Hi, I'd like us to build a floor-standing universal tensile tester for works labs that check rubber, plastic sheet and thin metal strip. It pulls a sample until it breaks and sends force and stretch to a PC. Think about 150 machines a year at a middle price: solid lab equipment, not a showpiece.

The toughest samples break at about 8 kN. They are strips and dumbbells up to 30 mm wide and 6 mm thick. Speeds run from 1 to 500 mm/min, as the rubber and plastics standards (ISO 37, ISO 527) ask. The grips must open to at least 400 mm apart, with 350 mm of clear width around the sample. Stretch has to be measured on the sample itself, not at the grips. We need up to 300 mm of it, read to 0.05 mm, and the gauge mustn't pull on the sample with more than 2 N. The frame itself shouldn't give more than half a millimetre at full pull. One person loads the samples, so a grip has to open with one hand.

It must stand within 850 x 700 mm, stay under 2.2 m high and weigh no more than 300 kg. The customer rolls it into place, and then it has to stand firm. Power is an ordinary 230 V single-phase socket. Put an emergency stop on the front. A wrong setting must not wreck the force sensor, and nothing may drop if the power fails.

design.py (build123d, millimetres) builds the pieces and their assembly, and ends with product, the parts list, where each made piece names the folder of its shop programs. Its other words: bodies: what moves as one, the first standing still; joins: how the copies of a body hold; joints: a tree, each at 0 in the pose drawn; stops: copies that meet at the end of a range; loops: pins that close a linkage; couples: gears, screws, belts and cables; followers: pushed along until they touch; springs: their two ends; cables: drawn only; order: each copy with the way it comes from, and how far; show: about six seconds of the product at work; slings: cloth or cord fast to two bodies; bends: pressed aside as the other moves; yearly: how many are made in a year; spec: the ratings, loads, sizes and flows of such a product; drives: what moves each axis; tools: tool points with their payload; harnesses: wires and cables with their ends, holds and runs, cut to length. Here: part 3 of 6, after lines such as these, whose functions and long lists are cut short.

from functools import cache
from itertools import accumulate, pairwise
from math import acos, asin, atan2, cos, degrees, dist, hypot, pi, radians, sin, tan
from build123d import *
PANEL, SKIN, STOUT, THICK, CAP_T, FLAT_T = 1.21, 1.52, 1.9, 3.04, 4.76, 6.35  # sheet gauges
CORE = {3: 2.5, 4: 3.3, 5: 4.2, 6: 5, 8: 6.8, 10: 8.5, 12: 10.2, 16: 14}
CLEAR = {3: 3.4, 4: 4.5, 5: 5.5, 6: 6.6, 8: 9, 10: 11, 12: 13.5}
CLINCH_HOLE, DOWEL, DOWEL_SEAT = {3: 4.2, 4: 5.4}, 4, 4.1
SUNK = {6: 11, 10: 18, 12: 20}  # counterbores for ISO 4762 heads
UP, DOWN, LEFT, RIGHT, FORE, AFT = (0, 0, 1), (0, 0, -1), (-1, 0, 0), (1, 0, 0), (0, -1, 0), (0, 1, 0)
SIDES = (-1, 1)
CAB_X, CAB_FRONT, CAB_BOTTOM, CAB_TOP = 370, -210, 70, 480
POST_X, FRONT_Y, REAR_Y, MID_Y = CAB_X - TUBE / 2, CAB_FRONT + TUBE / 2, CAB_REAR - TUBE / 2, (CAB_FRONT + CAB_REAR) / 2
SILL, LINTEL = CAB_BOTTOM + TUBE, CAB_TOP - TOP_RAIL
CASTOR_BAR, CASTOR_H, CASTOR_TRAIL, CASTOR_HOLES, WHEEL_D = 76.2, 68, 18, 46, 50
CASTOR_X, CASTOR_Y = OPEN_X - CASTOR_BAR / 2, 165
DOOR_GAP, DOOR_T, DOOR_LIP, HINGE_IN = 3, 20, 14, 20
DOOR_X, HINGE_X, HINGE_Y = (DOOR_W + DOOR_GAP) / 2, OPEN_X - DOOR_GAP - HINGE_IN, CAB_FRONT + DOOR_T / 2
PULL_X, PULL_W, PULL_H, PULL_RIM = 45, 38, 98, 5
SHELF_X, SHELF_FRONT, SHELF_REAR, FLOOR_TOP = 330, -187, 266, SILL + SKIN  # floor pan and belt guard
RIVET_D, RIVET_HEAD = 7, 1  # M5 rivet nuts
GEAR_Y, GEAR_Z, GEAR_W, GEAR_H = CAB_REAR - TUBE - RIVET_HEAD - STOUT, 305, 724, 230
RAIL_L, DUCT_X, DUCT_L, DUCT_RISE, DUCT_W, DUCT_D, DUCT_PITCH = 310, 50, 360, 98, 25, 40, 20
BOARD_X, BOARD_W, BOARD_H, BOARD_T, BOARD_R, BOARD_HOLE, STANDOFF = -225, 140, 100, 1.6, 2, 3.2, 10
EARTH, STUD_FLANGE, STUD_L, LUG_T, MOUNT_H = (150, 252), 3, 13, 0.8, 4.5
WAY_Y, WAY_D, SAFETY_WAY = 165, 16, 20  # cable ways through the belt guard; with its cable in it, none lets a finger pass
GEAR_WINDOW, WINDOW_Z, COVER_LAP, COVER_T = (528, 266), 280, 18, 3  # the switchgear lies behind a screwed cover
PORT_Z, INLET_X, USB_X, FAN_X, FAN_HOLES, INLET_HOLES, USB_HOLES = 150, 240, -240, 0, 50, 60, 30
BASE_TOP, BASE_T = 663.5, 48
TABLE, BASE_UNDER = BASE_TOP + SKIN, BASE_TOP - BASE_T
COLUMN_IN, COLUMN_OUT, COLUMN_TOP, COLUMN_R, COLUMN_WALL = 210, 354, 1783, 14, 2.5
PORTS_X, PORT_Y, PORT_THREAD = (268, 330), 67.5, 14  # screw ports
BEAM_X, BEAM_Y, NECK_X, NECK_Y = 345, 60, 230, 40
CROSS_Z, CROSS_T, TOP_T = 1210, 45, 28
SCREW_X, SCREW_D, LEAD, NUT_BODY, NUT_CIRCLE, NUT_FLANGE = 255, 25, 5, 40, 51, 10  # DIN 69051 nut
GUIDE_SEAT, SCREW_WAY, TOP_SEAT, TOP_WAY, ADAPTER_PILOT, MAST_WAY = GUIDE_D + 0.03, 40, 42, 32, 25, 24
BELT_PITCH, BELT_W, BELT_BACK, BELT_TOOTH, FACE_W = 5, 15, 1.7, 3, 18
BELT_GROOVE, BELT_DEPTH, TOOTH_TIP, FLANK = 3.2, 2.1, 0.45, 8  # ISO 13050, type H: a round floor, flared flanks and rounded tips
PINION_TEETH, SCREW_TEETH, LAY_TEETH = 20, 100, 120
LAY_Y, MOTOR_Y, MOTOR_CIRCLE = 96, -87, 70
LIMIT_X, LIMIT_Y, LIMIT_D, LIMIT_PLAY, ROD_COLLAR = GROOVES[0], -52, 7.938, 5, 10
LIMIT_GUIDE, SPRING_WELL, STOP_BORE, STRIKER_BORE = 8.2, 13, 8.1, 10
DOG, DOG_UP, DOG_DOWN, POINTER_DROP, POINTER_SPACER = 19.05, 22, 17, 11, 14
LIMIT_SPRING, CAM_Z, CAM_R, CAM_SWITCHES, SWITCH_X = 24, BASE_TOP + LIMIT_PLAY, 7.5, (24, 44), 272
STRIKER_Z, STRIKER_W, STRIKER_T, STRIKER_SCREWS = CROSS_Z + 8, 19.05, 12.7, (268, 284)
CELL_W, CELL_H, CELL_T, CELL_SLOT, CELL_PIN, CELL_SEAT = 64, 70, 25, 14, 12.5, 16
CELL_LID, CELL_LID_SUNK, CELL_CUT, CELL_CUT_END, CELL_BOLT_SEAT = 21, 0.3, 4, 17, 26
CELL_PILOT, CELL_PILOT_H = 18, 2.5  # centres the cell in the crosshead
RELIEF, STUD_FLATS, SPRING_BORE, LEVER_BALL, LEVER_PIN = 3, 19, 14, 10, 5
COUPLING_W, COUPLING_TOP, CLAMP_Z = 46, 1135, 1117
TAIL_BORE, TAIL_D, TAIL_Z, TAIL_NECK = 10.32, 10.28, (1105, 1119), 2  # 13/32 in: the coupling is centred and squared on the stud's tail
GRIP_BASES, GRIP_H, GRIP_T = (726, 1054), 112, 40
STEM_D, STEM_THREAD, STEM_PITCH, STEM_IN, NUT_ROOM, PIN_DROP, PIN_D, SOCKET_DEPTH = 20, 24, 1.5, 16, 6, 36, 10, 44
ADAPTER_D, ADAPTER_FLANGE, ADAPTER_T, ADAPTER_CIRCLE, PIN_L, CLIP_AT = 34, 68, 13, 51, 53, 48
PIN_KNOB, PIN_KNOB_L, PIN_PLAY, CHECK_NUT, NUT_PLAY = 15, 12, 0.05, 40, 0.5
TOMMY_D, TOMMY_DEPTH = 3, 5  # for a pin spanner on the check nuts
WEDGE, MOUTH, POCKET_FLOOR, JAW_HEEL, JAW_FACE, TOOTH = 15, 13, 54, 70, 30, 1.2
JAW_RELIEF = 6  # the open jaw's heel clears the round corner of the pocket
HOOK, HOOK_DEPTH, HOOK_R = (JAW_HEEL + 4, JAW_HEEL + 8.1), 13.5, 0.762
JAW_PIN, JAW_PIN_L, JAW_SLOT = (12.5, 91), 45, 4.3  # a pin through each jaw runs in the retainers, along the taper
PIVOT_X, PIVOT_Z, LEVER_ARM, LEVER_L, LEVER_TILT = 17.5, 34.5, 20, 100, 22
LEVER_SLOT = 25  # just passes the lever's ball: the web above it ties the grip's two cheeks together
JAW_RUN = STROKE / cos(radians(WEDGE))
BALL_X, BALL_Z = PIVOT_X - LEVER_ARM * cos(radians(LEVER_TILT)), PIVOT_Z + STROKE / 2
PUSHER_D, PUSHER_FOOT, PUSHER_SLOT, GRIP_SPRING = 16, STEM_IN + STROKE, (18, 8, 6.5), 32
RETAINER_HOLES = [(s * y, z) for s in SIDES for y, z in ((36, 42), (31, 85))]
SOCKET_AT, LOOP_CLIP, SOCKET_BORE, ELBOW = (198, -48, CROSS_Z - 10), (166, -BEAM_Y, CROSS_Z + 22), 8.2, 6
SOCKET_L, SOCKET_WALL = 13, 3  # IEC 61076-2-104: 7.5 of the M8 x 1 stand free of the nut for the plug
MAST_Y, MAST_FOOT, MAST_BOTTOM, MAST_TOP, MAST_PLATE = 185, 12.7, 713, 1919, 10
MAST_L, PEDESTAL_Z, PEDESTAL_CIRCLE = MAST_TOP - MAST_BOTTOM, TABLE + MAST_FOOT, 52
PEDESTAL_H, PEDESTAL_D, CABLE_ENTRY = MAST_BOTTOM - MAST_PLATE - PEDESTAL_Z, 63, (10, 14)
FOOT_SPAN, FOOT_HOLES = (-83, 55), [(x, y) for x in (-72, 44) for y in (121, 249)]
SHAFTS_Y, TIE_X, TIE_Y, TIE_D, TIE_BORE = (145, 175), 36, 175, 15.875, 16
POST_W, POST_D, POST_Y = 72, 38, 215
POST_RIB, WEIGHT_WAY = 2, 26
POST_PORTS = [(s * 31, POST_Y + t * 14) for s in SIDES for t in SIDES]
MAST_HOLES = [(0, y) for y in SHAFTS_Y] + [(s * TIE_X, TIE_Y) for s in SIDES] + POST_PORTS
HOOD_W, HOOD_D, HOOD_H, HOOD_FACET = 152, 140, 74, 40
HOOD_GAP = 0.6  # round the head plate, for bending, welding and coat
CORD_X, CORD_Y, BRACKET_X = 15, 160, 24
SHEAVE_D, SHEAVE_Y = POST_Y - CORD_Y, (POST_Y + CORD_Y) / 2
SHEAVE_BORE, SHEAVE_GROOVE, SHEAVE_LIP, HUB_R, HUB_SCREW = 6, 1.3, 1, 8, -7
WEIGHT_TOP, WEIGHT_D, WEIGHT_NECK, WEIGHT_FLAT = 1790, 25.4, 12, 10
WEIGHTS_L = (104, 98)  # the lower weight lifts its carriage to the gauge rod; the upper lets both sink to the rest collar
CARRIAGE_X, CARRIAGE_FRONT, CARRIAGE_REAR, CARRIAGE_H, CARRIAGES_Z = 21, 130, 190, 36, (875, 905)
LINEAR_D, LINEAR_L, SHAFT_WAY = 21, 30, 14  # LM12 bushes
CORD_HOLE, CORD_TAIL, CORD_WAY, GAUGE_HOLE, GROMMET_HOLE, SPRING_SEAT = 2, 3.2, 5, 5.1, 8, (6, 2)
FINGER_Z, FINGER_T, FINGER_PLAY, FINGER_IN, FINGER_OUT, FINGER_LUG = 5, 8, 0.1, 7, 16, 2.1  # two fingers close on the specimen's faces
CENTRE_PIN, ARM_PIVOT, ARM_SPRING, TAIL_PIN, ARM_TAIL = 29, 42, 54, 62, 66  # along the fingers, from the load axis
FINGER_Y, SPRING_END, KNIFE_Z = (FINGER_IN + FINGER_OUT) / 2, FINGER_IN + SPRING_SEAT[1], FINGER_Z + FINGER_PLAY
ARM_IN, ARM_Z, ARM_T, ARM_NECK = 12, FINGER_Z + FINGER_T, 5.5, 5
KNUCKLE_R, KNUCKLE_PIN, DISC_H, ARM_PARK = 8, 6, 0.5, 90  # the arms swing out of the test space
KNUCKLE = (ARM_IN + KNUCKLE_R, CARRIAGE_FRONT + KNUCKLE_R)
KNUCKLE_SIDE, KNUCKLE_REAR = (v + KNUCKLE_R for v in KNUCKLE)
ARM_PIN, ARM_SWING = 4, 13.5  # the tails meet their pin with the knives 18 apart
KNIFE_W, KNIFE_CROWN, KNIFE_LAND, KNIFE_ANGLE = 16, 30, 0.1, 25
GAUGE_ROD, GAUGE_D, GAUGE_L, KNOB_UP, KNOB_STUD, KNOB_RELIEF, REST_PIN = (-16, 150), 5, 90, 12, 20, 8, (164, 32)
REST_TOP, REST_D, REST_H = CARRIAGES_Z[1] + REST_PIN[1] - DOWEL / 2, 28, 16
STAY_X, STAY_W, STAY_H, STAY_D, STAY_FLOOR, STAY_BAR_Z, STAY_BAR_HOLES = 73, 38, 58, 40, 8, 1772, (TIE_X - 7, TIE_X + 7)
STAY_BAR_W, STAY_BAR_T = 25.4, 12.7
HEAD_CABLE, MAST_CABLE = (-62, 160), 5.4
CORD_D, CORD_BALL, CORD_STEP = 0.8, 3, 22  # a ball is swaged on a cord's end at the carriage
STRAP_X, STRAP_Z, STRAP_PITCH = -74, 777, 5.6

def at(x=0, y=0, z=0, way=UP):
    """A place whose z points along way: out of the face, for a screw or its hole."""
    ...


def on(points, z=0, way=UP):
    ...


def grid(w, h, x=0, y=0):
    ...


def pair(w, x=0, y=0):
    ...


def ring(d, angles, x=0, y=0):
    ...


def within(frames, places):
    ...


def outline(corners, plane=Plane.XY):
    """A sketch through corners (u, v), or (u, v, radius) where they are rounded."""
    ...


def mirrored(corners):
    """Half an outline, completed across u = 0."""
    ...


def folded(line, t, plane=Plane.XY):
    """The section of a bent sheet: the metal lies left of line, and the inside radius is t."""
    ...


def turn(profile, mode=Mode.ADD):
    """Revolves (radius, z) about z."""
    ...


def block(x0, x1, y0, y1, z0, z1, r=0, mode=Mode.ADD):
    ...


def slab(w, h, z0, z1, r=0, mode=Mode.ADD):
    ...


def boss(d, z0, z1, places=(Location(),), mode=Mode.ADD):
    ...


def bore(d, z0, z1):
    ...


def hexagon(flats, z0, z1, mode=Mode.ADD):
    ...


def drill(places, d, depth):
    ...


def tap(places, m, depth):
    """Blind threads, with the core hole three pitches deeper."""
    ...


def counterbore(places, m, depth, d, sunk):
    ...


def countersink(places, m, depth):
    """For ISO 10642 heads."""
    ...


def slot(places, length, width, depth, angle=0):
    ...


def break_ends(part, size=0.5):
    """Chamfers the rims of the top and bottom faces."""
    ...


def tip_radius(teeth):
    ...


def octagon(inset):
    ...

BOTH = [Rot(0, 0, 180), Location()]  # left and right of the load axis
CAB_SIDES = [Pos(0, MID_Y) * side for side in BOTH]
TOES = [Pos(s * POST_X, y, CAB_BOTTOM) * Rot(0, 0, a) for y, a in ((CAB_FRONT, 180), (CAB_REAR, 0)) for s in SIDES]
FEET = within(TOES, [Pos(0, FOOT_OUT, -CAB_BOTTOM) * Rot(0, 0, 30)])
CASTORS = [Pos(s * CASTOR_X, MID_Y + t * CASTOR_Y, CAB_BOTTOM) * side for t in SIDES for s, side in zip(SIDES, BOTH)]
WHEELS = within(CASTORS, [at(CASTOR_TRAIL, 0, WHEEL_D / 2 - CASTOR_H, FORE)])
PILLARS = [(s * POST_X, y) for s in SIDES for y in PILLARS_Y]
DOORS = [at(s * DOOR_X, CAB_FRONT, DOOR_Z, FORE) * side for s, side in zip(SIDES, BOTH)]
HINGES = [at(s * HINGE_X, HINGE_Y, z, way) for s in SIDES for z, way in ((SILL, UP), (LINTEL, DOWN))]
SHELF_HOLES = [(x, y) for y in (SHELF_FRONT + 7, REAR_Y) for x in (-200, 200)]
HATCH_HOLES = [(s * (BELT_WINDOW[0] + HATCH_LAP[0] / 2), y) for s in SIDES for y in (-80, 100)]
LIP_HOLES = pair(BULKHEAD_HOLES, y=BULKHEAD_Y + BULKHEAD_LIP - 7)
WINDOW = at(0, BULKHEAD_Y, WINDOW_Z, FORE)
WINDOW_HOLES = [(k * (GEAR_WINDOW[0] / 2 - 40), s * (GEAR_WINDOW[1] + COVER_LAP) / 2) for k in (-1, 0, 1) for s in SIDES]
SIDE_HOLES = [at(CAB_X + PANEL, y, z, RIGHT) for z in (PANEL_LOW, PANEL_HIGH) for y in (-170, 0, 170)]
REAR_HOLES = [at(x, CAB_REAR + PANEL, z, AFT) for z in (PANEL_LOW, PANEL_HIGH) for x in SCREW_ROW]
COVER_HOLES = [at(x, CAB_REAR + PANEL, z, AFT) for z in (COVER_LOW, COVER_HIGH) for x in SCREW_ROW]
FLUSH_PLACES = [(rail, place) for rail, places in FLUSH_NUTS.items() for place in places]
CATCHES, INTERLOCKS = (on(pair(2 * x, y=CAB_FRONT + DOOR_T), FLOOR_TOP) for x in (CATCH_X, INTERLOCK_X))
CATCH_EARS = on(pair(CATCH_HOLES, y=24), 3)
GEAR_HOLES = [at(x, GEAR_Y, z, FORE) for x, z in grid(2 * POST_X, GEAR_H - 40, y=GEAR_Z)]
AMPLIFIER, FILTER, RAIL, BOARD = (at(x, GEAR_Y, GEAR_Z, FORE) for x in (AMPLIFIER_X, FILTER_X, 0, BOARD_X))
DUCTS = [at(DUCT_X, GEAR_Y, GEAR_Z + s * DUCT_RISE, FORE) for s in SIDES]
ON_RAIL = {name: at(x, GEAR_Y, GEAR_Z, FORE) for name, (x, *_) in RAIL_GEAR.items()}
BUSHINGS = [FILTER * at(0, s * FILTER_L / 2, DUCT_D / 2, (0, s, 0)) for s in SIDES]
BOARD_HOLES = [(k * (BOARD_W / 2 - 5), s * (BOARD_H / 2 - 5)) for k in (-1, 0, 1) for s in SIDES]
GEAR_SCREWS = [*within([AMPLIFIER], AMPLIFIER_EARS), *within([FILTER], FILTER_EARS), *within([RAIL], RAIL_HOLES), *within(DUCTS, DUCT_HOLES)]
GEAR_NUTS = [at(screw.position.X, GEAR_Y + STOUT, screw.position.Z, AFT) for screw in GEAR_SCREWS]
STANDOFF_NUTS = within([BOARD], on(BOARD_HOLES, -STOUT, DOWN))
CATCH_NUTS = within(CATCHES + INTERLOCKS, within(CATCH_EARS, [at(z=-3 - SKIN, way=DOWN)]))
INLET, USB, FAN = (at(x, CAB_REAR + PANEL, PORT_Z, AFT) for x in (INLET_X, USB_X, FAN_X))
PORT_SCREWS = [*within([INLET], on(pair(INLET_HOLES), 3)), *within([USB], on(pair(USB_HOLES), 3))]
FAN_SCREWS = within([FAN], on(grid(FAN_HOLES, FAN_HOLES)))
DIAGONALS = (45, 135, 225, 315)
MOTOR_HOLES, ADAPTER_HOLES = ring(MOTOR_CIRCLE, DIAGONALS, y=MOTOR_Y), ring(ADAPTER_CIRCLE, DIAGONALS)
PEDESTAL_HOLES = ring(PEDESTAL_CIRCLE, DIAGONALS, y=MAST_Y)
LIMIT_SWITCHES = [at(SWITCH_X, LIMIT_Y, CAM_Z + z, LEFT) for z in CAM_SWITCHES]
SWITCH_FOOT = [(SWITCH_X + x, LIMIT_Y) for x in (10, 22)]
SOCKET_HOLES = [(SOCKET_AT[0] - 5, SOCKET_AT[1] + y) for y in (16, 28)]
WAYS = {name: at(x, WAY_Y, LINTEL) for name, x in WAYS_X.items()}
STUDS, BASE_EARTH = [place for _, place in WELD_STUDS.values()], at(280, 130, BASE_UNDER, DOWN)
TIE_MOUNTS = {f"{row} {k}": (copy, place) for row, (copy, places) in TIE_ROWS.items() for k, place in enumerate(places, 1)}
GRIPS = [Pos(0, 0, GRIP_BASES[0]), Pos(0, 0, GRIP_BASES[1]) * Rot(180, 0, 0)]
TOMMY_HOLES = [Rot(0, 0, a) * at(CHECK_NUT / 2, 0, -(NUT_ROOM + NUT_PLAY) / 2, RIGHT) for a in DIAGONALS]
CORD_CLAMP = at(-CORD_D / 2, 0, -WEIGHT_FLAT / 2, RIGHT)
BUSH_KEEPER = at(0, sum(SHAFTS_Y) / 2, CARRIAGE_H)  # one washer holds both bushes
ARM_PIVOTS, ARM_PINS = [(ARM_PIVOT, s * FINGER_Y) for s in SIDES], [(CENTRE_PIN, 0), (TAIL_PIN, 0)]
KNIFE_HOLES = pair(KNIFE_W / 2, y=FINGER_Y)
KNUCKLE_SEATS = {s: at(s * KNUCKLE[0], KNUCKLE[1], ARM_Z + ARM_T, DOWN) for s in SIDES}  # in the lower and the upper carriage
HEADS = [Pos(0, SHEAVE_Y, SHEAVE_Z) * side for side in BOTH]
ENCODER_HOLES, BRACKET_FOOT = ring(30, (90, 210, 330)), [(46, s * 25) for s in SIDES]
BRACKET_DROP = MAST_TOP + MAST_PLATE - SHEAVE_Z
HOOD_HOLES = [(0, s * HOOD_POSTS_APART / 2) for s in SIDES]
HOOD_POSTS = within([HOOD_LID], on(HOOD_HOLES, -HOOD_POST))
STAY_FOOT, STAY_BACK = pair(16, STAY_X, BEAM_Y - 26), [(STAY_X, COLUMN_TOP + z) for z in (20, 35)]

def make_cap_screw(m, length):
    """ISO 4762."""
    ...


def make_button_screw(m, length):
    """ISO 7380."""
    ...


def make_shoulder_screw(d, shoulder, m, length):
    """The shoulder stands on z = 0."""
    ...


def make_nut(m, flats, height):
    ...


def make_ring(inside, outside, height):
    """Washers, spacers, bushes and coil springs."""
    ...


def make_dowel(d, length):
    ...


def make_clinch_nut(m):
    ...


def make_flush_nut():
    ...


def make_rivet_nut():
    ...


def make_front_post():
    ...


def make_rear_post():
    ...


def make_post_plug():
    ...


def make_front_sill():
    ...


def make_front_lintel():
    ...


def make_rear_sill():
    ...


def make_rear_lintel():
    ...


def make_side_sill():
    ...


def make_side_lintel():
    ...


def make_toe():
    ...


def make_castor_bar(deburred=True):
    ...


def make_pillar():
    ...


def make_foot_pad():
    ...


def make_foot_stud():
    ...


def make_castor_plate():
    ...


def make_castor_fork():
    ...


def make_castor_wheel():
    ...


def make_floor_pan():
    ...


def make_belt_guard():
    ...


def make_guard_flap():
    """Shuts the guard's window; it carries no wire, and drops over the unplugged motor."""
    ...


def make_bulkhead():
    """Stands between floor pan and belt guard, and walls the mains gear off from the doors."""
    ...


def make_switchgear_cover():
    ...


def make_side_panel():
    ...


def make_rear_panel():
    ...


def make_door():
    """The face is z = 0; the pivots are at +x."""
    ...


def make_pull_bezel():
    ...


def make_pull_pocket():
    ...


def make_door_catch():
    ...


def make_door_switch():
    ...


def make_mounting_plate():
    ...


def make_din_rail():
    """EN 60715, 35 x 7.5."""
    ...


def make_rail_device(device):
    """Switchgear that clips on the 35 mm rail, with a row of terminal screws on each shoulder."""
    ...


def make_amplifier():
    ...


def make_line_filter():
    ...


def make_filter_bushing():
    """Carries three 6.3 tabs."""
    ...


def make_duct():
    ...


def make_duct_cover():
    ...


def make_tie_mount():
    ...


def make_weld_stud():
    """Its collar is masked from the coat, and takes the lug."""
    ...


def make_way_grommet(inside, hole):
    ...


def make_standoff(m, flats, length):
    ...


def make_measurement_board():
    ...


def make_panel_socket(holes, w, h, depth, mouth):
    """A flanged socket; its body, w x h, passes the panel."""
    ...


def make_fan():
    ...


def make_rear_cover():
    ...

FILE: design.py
def make_belt(teeth, span):  # teeth in mesh left out
    """Round a pinion at the origin and a wheel at x = span."""
    with BuildPart() as part:
        with BuildSketch():
            for back, mode in ((BELT_BACK, Mode.ADD), (0, Mode.SUBTRACT)):
                small, large = tip_radius(PINION_TEETH) + back, tip_radius(teeth) + back
                lean = asin((large - small) / span)
                a, b = (-small * sin(lean), small * cos(lean)), (span - large * sin(lean), large * cos(lean))
                with BuildLine():
                    ThreePointArc(a, (-small, 0), (a[0], -a[1]))
                    Line((a[0], -a[1]), (b[0], -b[1]))
                    ThreePointArc((b[0], -b[1]), (span + large, 0), b)
                    Line(b, a)
                make_face(mode=mode)
            run, start = Vector(b) - Vector(a), Vector(a) * (1 - (BELT_DEPTH - BELT_TOOTH / 2) / small)
            free = [start + run.normalized() * (k * BELT_PITCH) for k in range(2, int(run.length / BELT_PITCH) - 3)]
            with Locations(*[(p.X, s * p.Y) for p in free for s in SIDES]):
                Circle(BELT_TOOTH / 2)
        extrude(amount=BELT_W / 2, both=True)
    return part.part


# ---------------------------------------------------------------- travel limits
def make_limit_rod():
    with BuildPart() as part:
        boss(LIMIT_D, BASE_UNDER - 17.5, COLUMN_TOP - 10)
    return part.part


def make_limit_collar():
    with BuildPart() as part:
        boss(2 * CAM_R, -ROD_COLLAR, 0)
        bore(8, -ROD_COLLAR, 0)
        drill([at(0, -CAM_R, -ROD_COLLAR / 2, FORE)], 4, CAM_R)
    return part.part


def make_limit_cam():
    low, high = CAM_SWITCHES
    with BuildPart() as part:
        turn([(4, 0), (CAM_R, 0), (CAM_R, low + 1.5), (CAM_R + 2, low + 5.5), (CAM_R + 2, high - 5.5), (CAM_R, high - 1.5), (CAM_R, high + 9), (4, high + 9)])
        drill([at(0, -CAM_R - 2, (low + high) / 2, FORE)], 4, CAM_R + 2)
    return part.part


def make_limit_spring():
    return make_ring(9.2, 12, LIMIT_SPRING)


def make_limit_stop():
    with BuildPart() as part:
        slab(DOG, DOG, -DOG_DOWN, DOG_UP)
        bore(STOP_BORE, -DOG_DOWN, DOG_UP)
        drill([at(0, -DOG / 2, 0, FORE)], 4, DOG / 2)
        drill([at(0, -DOG / 2, -POINTER_DROP, FORE)], 3, DOG / 2)
    return part.part


def make_pointer():
    with BuildPart() as part:
        extrude(outline([(-37, -18, 2), (-16, -18, 30), (5, -15, 2), (5, 7, 2), (-37, 7, 2)]), PANEL)
        drill([at(z=PANEL)], CLEAR[4], PANEL)
        drill([at(0, -POINTER_DROP, PANEL)], CLEAR[3], PANEL)
    return part.part


def make_limit_striker():
    with BuildPart() as part:
        block(LIMIT_X - 7, STRIKER_SCREWS[1] + 8, -NECK_Y - STRIKER_W, -NECK_Y, -STRIKER_T / 2, STRIKER_T / 2)
        drill([at(LIMIT_X, LIMIT_Y, STRIKER_T / 2)], STRIKER_BORE, STRIKER_T)
        drill([at(x, -NECK_Y, 0, AFT) for x in STRIKER_SCREWS], CLEAR[4], STRIKER_W)
    return part.part


def make_switch_bracket():
    x = SWITCH_X - STOUT
    with BuildPart() as part:
        extrude(folded([(x, CAM_Z + CAM_SWITCHES[1] + 10), (x, BASE_TOP), (x + 32, BASE_TOP)], STOUT, Plane.XZ.offset(-LIMIT_Y)), 9, both=True)
        boss(8.3, 0, STOUT, LIMIT_SWITCHES, Mode.SUBTRACT)
        drill(on(SWITCH_FOOT, BASE_TOP + STOUT), CLEAR[4], STOUT)
    return part.part


def make_limit_switch():
    with BuildPart() as part:
        slab(16, 14, -22, 0, 1)
        boss(8, 0, 9)
        bore(4.1, -3, 9)
        bore(6.2, -8, -3)
    return part.part


def make_switch_plunger():
    tip = SWITCH_X - LIMIT_X - CAM_R
    with BuildPart() as part:
        turn([(0, -5), (3, -5), (3, -3), (2, -3), (2, tip, 1.9), (0, tip)])
    return part.part


# ---------------------------------------------------------------- load string
CELL_FACES = [side * at(0, -CELL_T / 2, 0, FORE) for side in BOTH]


def make_cell_body():
    """An S-shaped cell; its gauges and compensation lie behind a welded cover in each face."""
    top = CELL_H / 2
    with BuildPart() as part:
        edge = [(16, -top), (19, 1 - top, 6), (CELL_W / 2, 1 - top, 2), (CELL_W / 2, top - 1, 2), (19, top - 1, 6), (16, top)]
        extrude(outline(mirrored(edge), Plane.XZ), CELL_T / 2, both=True)
        boss(CELL_PILOT - 0.03, top, top + CELL_PILOT_H)
        chamfer(part.edges().sort_by(Axis.Z)[-1], 0.5)
        slot([at(s * (CELL_W / 2 - CELL_CUT_END), -CELL_T / 2, -s * CELL_SLOT, FORE) for s in SIDES], CELL_W, CELL_CUT, CELL_T)
        drill(CELL_FACES, CELL_LID, CELL_LID_SUNK)
        bore(12, CELL_SLOT, top + CELL_PILOT_H)  # M12
        bore(12, -top, -CELL_SLOT)
        drill([at(CELL_PIN, 0, top)], DOWEL_SEAT, 6)
    return part.part


def make_cell_gland():
    with BuildPart() as part:
        turn([(0, 3), (4.5, 3), (4.5, 8, 2), (0, 8)])
        hexagon(10, 0, 3)
    return part.part


def make_cell_stud():
    """The coupling turns on its lower thread to line the grips up; the clamp lever presses its tail flat against the coupling's bore."""
    top, under, neck = CROSS_Z - CELL_H, COUPLING_TOP + 0.5, 4.75
    (end, land), tail = TAIL_Z, TAIL_D / 2
    with BuildPart() as part:
        turn([(0, end), (tail - 0.5, end), (tail, end + 0.5), (tail, land), (neck, land), (neck, land + TAIL_NECK), (tail, land + TAIL_NECK),
              (6, land + TAIL_NECK + 1), (6, under - RELIEF), (neck, under - RELIEF), (neck, under), (12, under),
              (12, top), (neck, top), (neck, top + RELIEF), (6, top + RELIEF), (6, top + 15), (neck, top + 16), (0, top + 16)])
        for s in SIDES:  # spanner flats
            block(s * STUD_FLATS / 2, s * 13, -13, 13, COUPLING_TOP, top, mode=Mode.SUBTRACT)
    return part.part


def grip_socket(grip):
    """The socket and pin hole that take a grip's stem."""
    drill([grip * at(z=-NUT_ROOM)], STEM_D, SOCKET_DEPTH)
    boss(PIN_D, -COUPLING_W, COUPLING_W, [grip * at(z=-PIN_DROP, way=RIGHT)], Mode.SUBTRACT)


def make_coupling():
    with BuildPart() as part:
        slab(COUPLING_W, COUPLING_W, GRIP_BASES[1] + NUT_ROOM, COUPLING_TOP)
        chamfer(part.edges().filter_by(Axis.Z), 2)
        grip_socket(GRIPS[1])
        bore(TAIL_BORE, GRIP_BASES[1], COUPLING_TOP)
        bore(12, TAIL_Z[1], COUPLING_TOP)
        drill([at(0, -COUPLING_W / 2, CLAMP_Z, FORE)], 6, COUPLING_W / 2)
    return part.part


def make_lower_adapter():
    top, flange, pilot = GRIP_BASES[0] - NUT_ROOM, BASE_TOP + ADAPTER_T, ADAPTER_PILOT / 2 - 0.02
    with BuildPart() as part:
        turn([(0, BASE_TOP - 5), (pilot, BASE_TOP - 5), (pilot, BASE_TOP), (ADAPTER_FLANGE / 2, BASE_TOP), (ADAPTER_FLANGE / 2, flange - 1),
              (ADAPTER_FLANGE / 2 - 1, flange), (ADAPTER_D / 2, flange, 1.5), (ADAPTER_D / 2, top), (0, top)])
        break_ends(part)
        grip_socket(GRIPS[0])
        counterbore(on(ADAPTER_HOLES, flange), 6, ADAPTER_T, SUNK[6], 6)
    return part.part


def make_grip_pin():
    r, knob = (PIN_D - PIN_PLAY) / 2, PIN_KNOB / 2
    with BuildPart() as part:
        turn([(0, -PIN_L), (r - 1, -PIN_L), (r, 2 - PIN_L), (r, 0), (knob, 0), (knob, PIN_KNOB_L - 1), (knob - 1, PIN_KNOB_L), (0, PIN_KNOB_L)])
        drill([at(PIN_D / 2, 0, -CLIP_AT, RIGHT)], 2, PIN_D)
    return part.part


def make_pin_clip():
    """An R-clip: the straight leg lies along x, through the pin."""
    with BuildPart() as part:
        with BuildLine() as wire:
            FilletPolyline((9, 0), (-20, 0), (-20, 8), (-11, 8), (-6.5, 3), (0, 6.9), (6.5, 3), (10, 6), radius=2)
        with BuildSketch(Plane(wire.wire() @ 0, z_dir=wire.wire() % 0)):
            Circle(0.9)
        sweep()
    return part.part


def make_grip_stem():
    r, end = STEM_D / 2 - 0.025, 2 - NUT_ROOM - SOCKET_DEPTH
    with BuildPart() as part:
        turn([(0, end), (r, end), (r, 1 - NUT_ROOM), (STEM_THREAD / 2, 1 - NUT_ROOM), (STEM_THREAD / 2, STEM_IN), (0, STEM_IN)])
        break_ends(part, 1)
        bore(SPRING_BORE, PUSHER_FOOT - GRIP_SPRING, STEM_IN)
        drill([at(STEM_D / 2, 0, -PIN_DROP, RIGHT)], PIN_D, STEM_D)
    return part.part


def make_check_nut():
    with BuildPart() as part:
        boss(CHECK_NUT, -NUT_ROOM, -NUT_PLAY)
        break_ends(part)
        bore(STEM_THREAD, -NUT_ROOM, 0)
        drill(TOMMY_HOLES, TOMMY_D, TOMMY_DEPTH)
    return part.part


def taper(z):
    """Half the width of the jaw pocket."""
    return MOUTH + (GRIP_H - z) * tan(radians(WEDGE))


GRIP_OUTLINE = mirrored([(28, 0), (42, 16), (48, 38), (46, 76, 100), (32, GRIP_H)])


def make_grip_body():
    """z runs from the stem to the nose; the lever comes out toward +x."""
    face = at(GRIP_T / 2, 0, PIVOT_Z, RIGHT)
    with BuildPart() as part:
        extrude(outline(GRIP_OUTLINE, Plane.YZ), GRIP_T / 2, both=True)
        extrude(outline(mirrored([(taper(POCKET_FLOOR), POCKET_FLOOR, 6), (MOUTH, GRIP_H)]), Plane.YZ), GRIP_T / 2, both=True, mode=Mode.SUBTRACT)
        bore(STEM_THREAD, 0, STEM_IN)
        bore(STEM_THREAD - STEM_PITCH, 0, STEM_IN + 2.5)
        bore(PUSHER_D, 0, POCKET_FLOOR)
        drill([at(GRIP_T / 2, 0, STEM_IN / 2, RIGHT)], 5, GRIP_T / 2)  # a set screw keeps the stem in line
        slot([face], LEVER_SLOT, 12.4, GRIP_T / 2 - 4, 90)
        slot([face], 30, LEVER_PIN, LEVER_PIN)  # bed of the pivot pin
        tap(within(BOTH, [at(GRIP_T / 2, y, z, RIGHT) for y, z in RETAINER_HOLES]), 4, 9)
    return part.part


def make_retainer():
    with BuildPart() as part:
        extrude(outline(GRIP_OUTLINE), THICK)
        slot([at(0, GRIP_H, THICK)], 2 * JAW_FACE + 4, 14, THICK, 90)
        slot([at(0, PIVOT_Z, THICK)], 21, 13, THICK, 90)
        guides = [at(s * JAW_PIN[0], JAW_PIN[1], THICK) * Rot(0, 0, s * WEDGE) * Pos(0, -JAW_RUN / 2) for s in SIDES]
        slot(guides, JAW_RUN + JAW_SLOT + 2, JAW_SLOT, THICK, 90)  # they part the jaws as these are drawn back
        drill(on(RETAINER_HOLES, THICK), CLEAR[4], THICK)
    return part.part


def make_jaw():
    """The groove at its heel hooks over the pusher's head."""
    teeth = [((1 - k % 2) * TOOTH / 2, GRIP_H - k * TOOTH / 2) for k in range(round(2 * JAW_FACE / TOOTH) + 1)]
    hook = [(TOOTH / 2, HOOK[1]), (HOOK_DEPTH, HOOK[1], HOOK_R), (HOOK_DEPTH, HOOK[0], HOOK_R), (4.2, HOOK[0]), (4.2, JAW_HEEL)]
    back = [(taper(JAW_HEEL) - JAW_RELIEF, JAW_HEEL), (taper(JAW_HEEL + JAW_RELIEF) - 0.03, JAW_HEEL + JAW_RELIEF), (MOUTH - 0.03, GRIP_H)]
    with BuildPart() as part:
        extrude(outline(teeth + hook + back, Plane.YZ), GRIP_T / 2 - 0.15, both=True)
        drill([at(GRIP_T / 2, *JAW_PIN, RIGHT)], DOWEL, GRIP_T)
    return part.part


def make_pusher():
    r = PUSHER_D / 2 - 0.03
    with BuildPart() as part:
        turn([(0, PUSHER_FOOT), (r, PUSHER_FOOT), (r, JAW_HEEL - 1), (4, JAW_HEEL - 1), (4, HOOK[0] + 0.1), (12.5, HOOK[0] + 0.1), (12.5, HOOK[1]), (0, HOOK[1])])
        drill([at(PUSHER_D / 2, 0, BALL_Z, RIGHT)], LEVER_BALL, PUSHER_D)
        slot([at(PUSHER_D / 2, 0, BALL_Z, RIGHT)], *PUSHER_SLOT, 90)
    return part.part


def make_grip_lever():
    """The pivot is at z = 0; the ball works in the pusher."""
    ball = LEVER_BALL / 2 - 0.04
    with BuildPart() as part:
        behind = (ball * cos(radians(35)), ball * sin(radians(35)) - LEVER_ARM)
        turn([(0, -LEVER_ARM), behind, (3, 4.5 - LEVER_ARM), (3, -11), (6, -5), (6, 30), (5, LEVER_L, 3), (0, LEVER_L)])
        with Locations((0, 0, -LEVER_ARM)):
            Sphere(ball)
        drill([at(6, way=RIGHT)], LEVER_PIN + 0.1, 12)
    return part.part


def make_grip_spring():
    return make_ring(11, 13.4, GRIP_SPRING)


def make_socket_block():
    """Carries the load cell's socket under the crosshead."""
    x, y, z = SOCKET_AT
    with BuildPart() as part:
        edge = [(y - 10, CROSS_Z), (y - 10, z - 8, 2), (y + 8, z - 8, 2), (y + 8, CROSS_Z - 4, 3.5), (y + 34, CROSS_Z - 4), (y + 34, CROSS_Z)]
        extrude(outline(edge, Plane.YZ.offset(x - 10)), 10)
        block(x - 10, x - SOCKET_WALL, y - 10, y + 11.5, z - 8, CROSS_Z, mode=Mode.SUBTRACT)
        drill([at(x, y, z, RIGHT)], SOCKET_BORE, SOCKET_WALL)
        drill(on(SOCKET_HOLES, CROSS_Z), CLEAR[4], 4)
    return part.part


def make_cell_socket():
    """Its lead leaves by a moulded elbow behind the block."""
    with BuildPart() as part:
        boss(8, 0, SOCKET_L)
        block(-5, 12, -4.5, 4.5, -4.5 - ELBOW, 0, 3)
    return part.part


def make_loop_clip():
    """A P-clip; its screw is at the origin, and the cable runs along x."""
    with BuildPart() as part:
        block(-8, 8, -7, 22, 0, 1)
        boss(7, -8, 8, [at(0, 22, 3.5, RIGHT)])
        drill([at(8, 22, 3.5, RIGHT)], 4.6, 16)
        bore(CLEAR[4], 0, 1)
    return part.part


# ---------------------------------------------------------------- extensometer
def make_mast_foot():
    with BuildPart() as part:
        block(*FOOT_SPAN, MAST_Y - 75, MAST_Y + 75, 0, MAST_FOOT, 5)
        drill(on(FOOT_HOLES, MAST_FOOT), CLEAR[8], MAST_FOOT)
        counterbore(on(PEDESTAL_HOLES, 0, DOWN), 6, MAST_FOOT, SUNK[6], 7)
        drill([at(0, MAST_Y, MAST_FOOT)], 30, MAST_FOOT)
    return part.part


def make_pedestal():
    width, depth = CABLE_ENTRY
    with BuildPart() as part:
        boss(PEDESTAL_D, 0, PEDESTAL_H)
        bore(40, 0, PEDESTAL_H)
        drill(on(ring(PEDESTAL_CIRCLE, DIAGONALS), PEDESTAL_H), CLEAR[6], PEDESTAL_H)
        block(-PEDESTAL_D, 0, -width / 2, width / 2, PEDESTAL_H - depth, PEDESTAL_H, mode=Mode.SUBTRACT)
    return part.part


def make_mast_plate():
    with BuildPart() as part:
        block(-46, 46, CARRIAGE_FRONT, POST_Y + POST_D / 2 + 4, 0, MAST_PLATE, 5)
        countersink(on(MAST_HOLES, 0, DOWN), 5, MAST_PLATE)
        drill(on(PEDESTAL_HOLES, MAST_PLATE), 6, MAST_PLATE)
    return part.part


def make_head_plate():
    top = MAST_TOP + MAST_PLATE
    with BuildPart() as part:
        extrude(outline(octagon(PANEL + HOOD_GAP), Plane(at(0, MAST_Y, MAST_TOP))), MAST_PLATE)
        countersink(on(MAST_HOLES, top), 5, MAST_PLATE)
        drill(on(pair(2 * CORD_X, y=CORD_Y), top), CORD_WAY, MAST_PLATE)
        drill(on(pair(2 * CORD_X, y=POST_Y), top), WEIGHT_WAY, MAST_PLATE)  # the weights pass on their cords
        drill(within(HEADS, on(BRACKET_FOOT, BRACKET_DROP)) + HOOD_POSTS, 4, MAST_PLATE)
        drill([at(*HEAD_CABLE, top)], GROMMET_HOLE, MAST_PLATE)
    return part.part


def make_mast_post():
    """An extrusion with a chamber for each counterweight, which runs between four ribs."""
    with BuildPart() as part:
        with BuildSketch():
            with Locations((0, POST_Y)):
                RectangleRounded(POST_W, POST_D, 4)
            for s in SIDES:
                chamber = [(1, -17, 1), (26.5, -17, 1), (26.5, -9.5, 3), (34, -9.5, 1), (34, 9.5, 1), (26.5, 9.5, 3), (26.5, 17, 1), (1, 17, 1)]
                add(outline([(s * x, POST_Y + y, r) for x, y, r in chamber]), mode=Mode.SUBTRACT)
            with Locations((0, POST_Y)):  # ribs
                Rectangle(POST_W, POST_RIB)
            with Locations(*pair(2 * CORD_X, y=POST_Y)):
                Rectangle(POST_RIB, POST_D)
                Circle(WEIGHT_WAY / 2, mode=Mode.SUBTRACT)
            with Locations(*POST_PORTS):
                Circle(CORE[5] / 2, mode=Mode.SUBTRACT)
        extrude(amount=MAST_L)
        drill(on(POST_PORTS, MAST_L) + on(POST_PORTS, 0, DOWN), 5, PORT_THREAD)
    return part.part


def make_tie_rod(d=TIE_D):
    with BuildPart() as part:
        boss(d, 0, MAST_L)
        tap([at(z=MAST_L), at(way=DOWN)], 5, 14)
    return part.part


def make_hood_band():
    x, y = HOOD_W / 2, HOOD_D / 2
    with BuildPart() as part:
        extrude(folded(mirrored([(-x, 0), (-x, HOOD_FACET - y), (HOOD_FACET - x, -y)]), PANEL), HOOD_H - PANEL)
    return part.part


def make_hood_lid():
    with BuildPart() as part:
        extrude(outline(octagon(0)), PANEL)
        drill(on(HOOD_HOLES, PANEL), CLEAR[4], PANEL)
    return part.part


def make_encoder_bracket():
    with BuildPart() as part:
        extrude(folded([(BRACKET_X, 22), (BRACKET_X, BRACKET_DROP), (54, BRACKET_DROP)], STOUT, Plane.XZ), 32, both=True)
        drill([at(BRACKET_X, way=LEFT)], 20.2, STOUT)
        drill([at(BRACKET_X, y, z, LEFT) for y, z in ENCODER_HOLES], CLEAR[3], STOUT)
        drill(on(BRACKET_FOOT, BRACKET_DROP + STOUT), CLEAR[4], STOUT)
    return part.part

def make_encoder():
    """Its face is z = 0, the shaft points to -z."""
    with BuildPart() as part:
        turn([(3.03, -4), (10, -4), (10, 0), (19, 0), (19, 30, 2), (0, 30), (0, 12), (3.03, 12)])
        drill(on(ENCODER_HOLES, 0, DOWN), 3, 6)
    return part.part


def make_encoder_shaft():
    with BuildPart() as part:
        boss(5.99, -21, 11.9)
        block(-3, 3, 2.5, 3, -21, -10, mode=Mode.SUBTRACT)
    return part.part


def make_cord_pulley():
    rim, root, half = SHEAVE_D / 2 + SHEAVE_LIP, SHEAVE_D / 2 - 0.4, SHEAVE_GROOVE / 2
    with BuildPart() as part:
        turn([(0, -11), (HUB_R, -11), (HUB_R, -3), (rim, -3), (rim, -half), (root, -half), (root, half), (rim, half), (rim, 3), (0, 3)])
        bore(SHEAVE_BORE, -11, 3)
        drill([at(0, HUB_R, HUB_SCREW, AFT)], 3, HUB_R)
    return part.part


def make_cord_ball():
    with BuildPart() as part:
        Sphere(CORD_BALL / 2)
        bore(CORD_D, -CORD_BALL, CORD_BALL)
    return part.part


def make_counterweight(length=WEIGHTS_L[0]):
    """The cord's plain end is looped round a screw in the flat of its neck, and clamped under a washer."""
    r, neck, shoulder = WEIGHT_D / 2, WEIGHT_NECK / 2, -WEIGHT_FLAT - 1
    with BuildPart() as part:
        turn([(0, -length), (r - 1, -length), (r, 1 - length), (r, shoulder - 2), (neck, shoulder), (neck, 0), (0, 0)])
        block(-CORD_D / 2, neck, -neck, neck, -WEIGHT_FLAT, 0, mode=Mode.SUBTRACT)
        drill([CORD_CLAMP], 3, neck)
    return part.part


def make_upper_counterweight():
    return make_counterweight(WEIGHTS_L[1])


def carriage_block(side):
    """z = 0 faces the other carriage; the arm's ear is on that side. The two walls of the arm's seat end its swing."""
    with BuildPart() as part:
        ear = [(KNUCKLE_SIDE, CARRIAGE_FRONT), (KNUCKLE_SIDE, KNUCKLE_REAR + 5), (CARRIAGE_X, KNUCKLE_REAR + 5, 6)]
        edge = [(-CARRIAGE_X, CARRIAGE_FRONT), *ear, (CARRIAGE_X, CARRIAGE_REAR), (-CARRIAGE_X, CARRIAGE_REAR)]
        extrude(outline([(side * x, *rest) for x, *rest in edge]), CARRIAGE_H)
        drill(on([(0, y) for y in SHAFTS_Y], CARRIAGE_H), LINEAR_D, LINEAR_L)
        tap([BUSH_KEEPER], 4, 9)
        drill(on([(0, y) for y in SHAFTS_Y], CARRIAGE_H), SHAFT_WAY, CARRIAGE_H)
        block(side * ARM_IN, side * (KNUCKLE_SIDE + 6), CARRIAGE_FRONT - 6, KNUCKLE_REAR, 0, ARM_Z + ARM_T, 6, Mode.SUBTRACT)
        tap([KNUCKLE_SEATS[side]], 5, 12)
        drill(on([(CORD_X, CORD_Y)], CARRIAGE_H), CORD_HOLE, CARRIAGE_H - CORD_STEP)  # its own cord, whose ball bears on an end of this hole
        drill(on([(CORD_X, CORD_Y)], 0, DOWN), CORD_TAIL, CORD_STEP)
        drill(on([(-CORD_X, CORD_Y)], CARRIAGE_H), CORD_WAY, CARRIAGE_H)  # the other cord passes
    return part.part


def make_lower_carriage():
    return carriage_block(-1)


def make_upper_carriage():
    with BuildPart() as part:
        add(carriage_block(1))
        drill([at(*GAUGE_ROD, CARRIAGE_H)], GAUGE_HOLE, CARRIAGE_H)
        for d, depth in ((4, GAUGE_ROD[1] - CARRIAGE_FRONT), (CLEAR[4], KNOB_RELIEF)):
            drill([at(GAUGE_ROD[0], CARRIAGE_FRONT, KNOB_UP, FORE)], d, depth)
        drill([at(CARRIAGE_X, *REST_PIN, RIGHT)], DOWEL_SEAT, 2 * DOWEL)
    return part.part


def make_gauge_rod():
    """Sets gauge lengths from 10 to 80."""
    return make_dowel(GAUGE_D, GAUGE_L)


def make_fixed_arm():
    """Reaches from the knuckle to a head beside the grips, which carries the fingers and their two pins."""
    eye = [(x, KNUCKLE_REAR - 0.2, KNUCKLE_R - 0.2) for x in (KNUCKLE_SIDE, ARM_IN)]
    wide, root, near, far = FINGER_OUT + 1, CARRIAGE_FRONT - 4, CENTRE_PIN - ARM_NECK, TAIL_PIN + ARM_NECK
    head = [
        (ARM_PIVOT - ARM_NECK, wide, 6), (near, ARM_NECK, 4), (near, -ARM_NECK, 4), (ARM_PIVOT - ARM_NECK, -wide, 4),
        (ARM_PIVOT + ARM_NECK, -wide, 4), (far, -ARM_NECK, 4), (far, ARM_NECK, 4), (ARM_PIVOT + ARM_NECK, wide, 6),
    ]
    with BuildPart() as part:
        extrude(outline([(ARM_IN, root, 8), *head, (KNUCKLE_SIDE, root, 8), *eye]), ARM_T / 2, both=True)
        drill([at(*KNUCKLE, ARM_T / 2)], KNUCKLE_PIN, ARM_T)
        drill(on(ARM_PIVOTS, ARM_T / 2), 3, ARM_T)
        drill(on(ARM_PINS, ARM_T / 2), DOWEL, ARM_T)
    return part.part


def make_knuckle_spring():
    """DIN 2093 C 12.5, at its free height: squeezed by 0.3 it presses the arm on its seat with 145 N."""
    with BuildPart() as part:
        turn([(3.1, 0), (6.25, 0.45), (6.25, 0.8), (3.1, 0.35)])
    return part.part


def make_clamp_arm():
    """A finger: its nose carries a knife, its tail is pinched to open it, and its lug keeps the empty clamp centred on a pin."""
    nose, half = -KNIFE_W / 2, FINGER_T / 2 - FINGER_PLAY
    lug = [(CENTRE_PIN + x, y, r) for x, y, r in mirrored([(-7, FINGER_IN, 4), (-2.5, FINGER_LUG, 1.5)])]
    with BuildPart() as part:
        extrude(outline([(nose, FINGER_IN), *lug, (ARM_TAIL, FINGER_IN, 1), (ARM_TAIL, FINGER_OUT, 3), (nose, FINGER_OUT, 1)]), half, both=True)
        drill([at(ARM_PIVOT, FINGER_Y, half)], ARM_PIN, FINGER_T)
        drill(on(KNIFE_HOLES, half), 3, FINGER_T)
        drill([at(ARM_SPRING, FINGER_IN, 0, FORE)], *SPRING_SEAT)
    return part.part


def make_arm_spring():
    return make_ring(4, 5.2, 2 * SPRING_END)


def make_knife():
    """Its edge is crowned, so that it bears on the middle of the specimen at any thickness."""
    bevel = (SKIN - KNIFE_LAND) / tan(radians(KNIFE_ANGLE))
    section = [(0, 0), (0, -KNIFE_LAND), (bevel, -SKIN), (KNIFE_CROWN, -SKIN), (KNIFE_CROWN, 0)]
    with BuildPart() as part:
        block(-KNIFE_W / 2, KNIFE_W / 2, -1, FINGER_OUT, -SKIN, 0)
        revolve(outline(section, Plane.YZ), Axis((0, KNIFE_CROWN, 0), UP), mode=Mode.INTERSECT)
        drill(on(KNIFE_HOLES), CLEAR[3], SKIN)
    return part.part


def make_rest_collar():
    with BuildPart() as part:
        boss(REST_D, -REST_H, 0)
        break_ends(part)
        bore(TIE_BORE, -REST_H, 0)
        drill([at(REST_D / 2, 0, -REST_H / 2, RIGHT)], 6, REST_D / 2)
    return part.part


def make_stay_bracket():
    x0, x1, front = STAY_X - STAY_W / 2, STAY_X + STAY_W / 2, BEAM_Y - STAY_D
    with BuildPart() as part:
        block(x0, x1, front, BEAM_Y, COLUMN_TOP, COLUMN_TOP + STAY_H)
        block(x0 + 4, x1 - 4, front - 10, BEAM_Y - 10, COLUMN_TOP + STAY_FLOOR, COLUMN_TOP + STAY_H, 7, Mode.SUBTRACT)
        drill(on(STAY_FOOT, COLUMN_TOP + STAY_FLOOR), CLEAR[6], STAY_FLOOR)
        drill([at(x, BEAM_Y, z, AFT) for x, z in STAY_BACK], 6, 10)
    return part.part


def make_stay_plate():
    with BuildPart() as part:
        edge = [(20, -22, 3), (30, -30), (33, -62, 2), (88, -14, 3), (88, 43, 3), (42, 43, 3), (36, 24, 20), (20, 13, 3)]
        extrude(outline(edge, Plane(at(0, BEAM_Y + THICK, COLUMN_TOP, FORE))), THICK)
        drill([at(x, BEAM_Y, z, FORE) for x, z in [*STAY_BACK, (41, COLUMN_TOP - 42)]], CLEAR[6], THICK)
        countersink([at(x, BEAM_Y, STAY_BAR_Z, FORE) for x in STAY_BAR_HOLES], 3, THICK)
    return part.part


def make_stay_bar():
    with BuildPart() as part:
        block(TIE_X - STAY_BAR_W / 2, TIE_X + STAY_BAR_W / 2, BEAM_Y + THICK, TIE_Y + 15, -STAY_BAR_T / 2, STAY_BAR_T / 2)
        drill([at(TIE_X, TIE_Y, STAY_BAR_T / 2)], TIE_BORE, STAY_BAR_T)
        drill([at(TIE_X + STAY_BAR_W / 2, TIE_Y, 0, RIGHT)], 4, STAY_BAR_W / 2)
        tap([at(x, BEAM_Y + THICK, 0, FORE) for x in STAY_BAR_HOLES], 3, 11)
    return part.part


def make_grommet():
    with BuildPart() as part:
        turn([(2.7, -14), (3.6, -14), (5.5, -2), (5.5, 0), (4, 0), (4, MAST_PLATE), (4.6, MAST_PLATE), (3.6, MAST_PLATE + 2), (2.7, MAST_PLATE + 2)])
    return part.part


def make_cable_strap():
    """A hook-and-loop strap round the tie rod and the hank."""
    with BuildPart() as part:
        with BuildSketch():
            with Locations(((STRAP_X - TIE_X) / 2, 0)):
                Rectangle(-TIE_X - STRAP_X, 2.4)
            for band, mode in ((2.4, Mode.ADD), (0, Mode.SUBTRACT)):
                with Locations((-TIE_X, 0)):
                    Circle((TIE_D + band) / 2, mode=mode)
                with Locations((STRAP_X, 0)):
                    SlotOverall(5 * STRAP_PITCH + band, STRAP_PITCH + band, rotation=90, mode=mode)
        extrude(amount=5, both=True)
    return part.part


def copies(piece, places):
    return [place * piece for place in places]


if __name__ == "__main__":
    belt_turn = degrees(atan2(-LAY_Y, SCREW_X))
    assembly = Compound(children=[
        *copies(make_front_post(), on(pair(2 * POST_X, y=FRONT_Y))),  # Front post
        *copies(make_rear_post(), on(pair(2 * POST_X, y=REAR_Y))),  # Rear post
        Location() * make_front_sill(),  # Front sill-1
        Location() * make_front_lintel(),  # Front lintel-1
        Location() * make_rear_sill(),  # Rear sill-1
        Location() * make_rear_lintel(),  # Rear lintel-1
        *copies(make_side_sill(), CAB_SIDES),  # Side sill
        *copies(make_side_lintel(), CAB_SIDES),  # Side lintel
        *copies(make_toe(), TOES),  # Toe
        *copies(make_post_plug(), on(grid(2 * POST_X, REAR_Y - FRONT_Y, y=MID_Y), CAB_BOTTOM)),  # Post plug
        *copies(make_castor_bar(), on(pair(2 * CASTOR_X, y=MID_Y), CAB_BOTTOM)),  # Castor bar
        *copies(make_pillar(), on(PILLARS, CAB_TOP)),  # Pillar
        *copies(make_foot_pad(), FEET),  # Foot pad
        *copies(make_foot_stud(), FEET),  # Foot stud
        *copies(make_nut(16, 24, 8), within(FEET, [at(z=CAB_BOTTOM - 8)])),  # Foot nut
        *copies(make_castor_plate(), CASTORS),  # Castor plate
        *copies(make_castor_fork(), CASTORS),  # Castor fork
        *copies(make_castor_wheel(), WHEELS),  # Castor wheel
        *copies(make_cap_screw(6, 10), within(CASTORS, on(grid(CASTOR_HOLES, CASTOR_HOLES), -3, DOWN))),  # Castor screw
        *copies(make_flush_nut(), [place for _, place in FLUSH_PLACES]),  # Flush nut
        Location() * make_floor_pan(),  # Floor pan-1
        *copies(make_clinch_nut(3), CATCH_NUTS),  # Catch nut
        *copies(make_button_screw(4, 10), on(SHELF_HOLES, FLOOR_TOP)),  # Floor screw
        at(z=LINTEL) * make_belt_guard(),  # Belt guard-1
        at(z=LINTEL - PANEL) * make_guard_flap(),  # Guard flap-1
        *copies(make_button_screw(4, 10), on(SHELF_HOLES, LINTEL - PANEL, DOWN) + on(HATCH_HOLES, LINTEL - 2 * PANEL, DOWN)),  # Guard screw
        *copies(make_clinch_nut(4), on(HATCH_HOLES, LINTEL)),  # Flap nut
        Location() * make_bulkhead(),  # Bulkhead-1
        *copies(make_clinch_nut(4), on(LIP_HOLES, SILL, DOWN) + on(LIP_HOLES, LINTEL)),  # Bulkhead nut
        *copies(make_button_screw(4, 8), on(LIP_HOLES, FLOOR_TOP + PANEL) + on(LIP_HOLES, LINTEL - 2 * PANEL, DOWN)),  # Bulkhead screw
        WINDOW * make_switchgear_cover(),  # Switchgear cover-1
        *copies(make_clinch_nut(4), within([WINDOW], on(WINDOW_HOLES, -PANEL, DOWN))),  # Cover nut
        *copies(make_button_screw(4, 8), within([WINDOW], on(WINDOW_HOLES, COVER_T))),  # Cover screw
        *copies(make_side_panel(), CAB_SIDES),  # Side panel
        *copies(make_button_screw(4, 10), within(CAB_SIDES, SIDE_HOLES)),  # Side screw
        Location() * make_rear_panel(),  # Rear panel-1
        Location() * make_rear_cover(),  # Rear cover-1
        *copies(make_button_screw(4, 10), REAR_HOLES + COVER_HOLES),  # Rear screw
        *copies(make_door(), DOORS),  # Door
        *copies(make_pull_bezel(), within(DOORS, [at(PULL_X - DOOR_X)])),  # Pull bezel
        *copies(make_pull_pocket(), within(DOORS, [at(PULL_X - DOOR_X)])),  # Pull pocket
        *copies(make_rivet_nut(), HINGES + within(GEAR_HOLES, [at(z=-STOUT - RIVET_HEAD)])),  # Rivet nut
        *copies(make_shoulder_screw(6, 4, 5, 10), within(HINGES, [at(z=RIVET_HEAD)])),  # Door pivot
        *copies(make_ring(6.2, 12, DOOR_GAP - RIVET_HEAD), within(HINGES[::2], [at(z=RIVET_HEAD)])),  # Door washer
        *copies(make_door_catch(), CATCHES),  # Door catch
        *copies(make_door_switch(), INTERLOCKS),  # Door switch
        *copies(make_button_screw(3, 8), within(CATCHES + INTERLOCKS, CATCH_EARS)),  # Catch screw

        Location() * make_mounting_plate(),  # Mounting plate-1
        *copies(make_clinch_nut(4), GEAR_NUTS),  # Switchgear nut
        *copies(make_clinch_nut(3), STANDOFF_NUTS),  # Standoff nut
        *copies(make_cap_screw(5, 14), GEAR_HOLES),  # Mounting screw
        RAIL * make_din_rail(),  # DIN rail-1
        ON_RAIL["earth"] * make_rail_device("earth"),  # Earth terminals-1
        ON_RAIL["breaker"] * make_rail_device("breaker"),  # Breaker-1
        ON_RAIL["contactor"] * make_rail_device("contactor"),  # Contactor-1
        ON_RAIL["supply"] * make_rail_device("supply"),  # Power supply-1
        ON_RAIL["relay"] * make_rail_device("relay"),  # Brake relay-1
        *copies(make_rail_device("plus"), [ON_RAIL["minus"], ON_RAIL["plus"]]),  # Supply terminals
        ON_RAIL["safety"] * make_rail_device("safety"),  # Safety relay-1
        AMPLIFIER * make_amplifier(),  # Servo amplifier-1
        FILTER * make_line_filter(),  # Line filter-1
        *copies(make_filter_bushing(), BUSHINGS),  # Filter bushing
        *copies(make_duct(), DUCTS),  # Wiring duct
        *copies(make_duct_cover(), within(DUCTS, [at(z=DUCT_D)])),  # Duct cover
        *copies(make_button_screw(4, 8), GEAR_SCREWS),  # Switchgear screw
        *copies(make_standoff(3, 5.5, STANDOFF), within([BOARD], on(BOARD_HOLES))),  # Standoff
        BOARD * at(z=STANDOFF) * make_measurement_board(),  # Measurement board-1
        *copies(make_button_screw(3, 6), within([BOARD], on(BOARD_HOLES, STANDOFF + BOARD_T))),  # Board screw
        at(EARTH[0], GEAR_Y + STOUT, EARTH[1], FORE) * make_dowel(5, 16),  # Earth stud-1
        *copies(make_weld_stud(), STUDS),  # Weld stud
        *copies(make_nut(5, 8, 4.7), [*within(STUDS, [at(z=STUD_FLANGE + LUG_T)]), at(EARTH[0], GEAR_Y - LUG_T, EARTH[1], FORE)]),  # Earth nut
        BASE_EARTH * at(z=LUG_T) * make_cap_screw(5, 10),  # Earth screw-1
        *copies(make_tie_mount(), [place for _, place in TIE_MOUNTS.values()]),  # Tie mount
        WAYS["safety"] * make_way_grommet(14, SAFETY_WAY),  # Way grommet-1
        *copies(make_way_grommet(5, WAY_D), list(WAYS.values())[1:]),  # Sealing grommet
        INLET * make_panel_socket(INLET_HOLES, 47.5, 27.5, 30, (-22, 3, 18)),  # Mains inlet-1
        USB * make_panel_socket(USB_HOLES, 18.5, 16.5, 22, (-4.3, 4.3, 8)),  # USB socket-1
        *copies(make_button_screw(3, 8), PORT_SCREWS),  # Port screw
        *copies(make_nut(3, 5.5, 2.4), within(PORT_SCREWS, [at(z=-3 - PANEL, way=DOWN)])),  # Port nut
        FAN * at(z=-PANEL) * make_fan(),  # Fan-1
        *copies(make_button_screw(4, 20), FAN_SCREWS),  # Fan screw
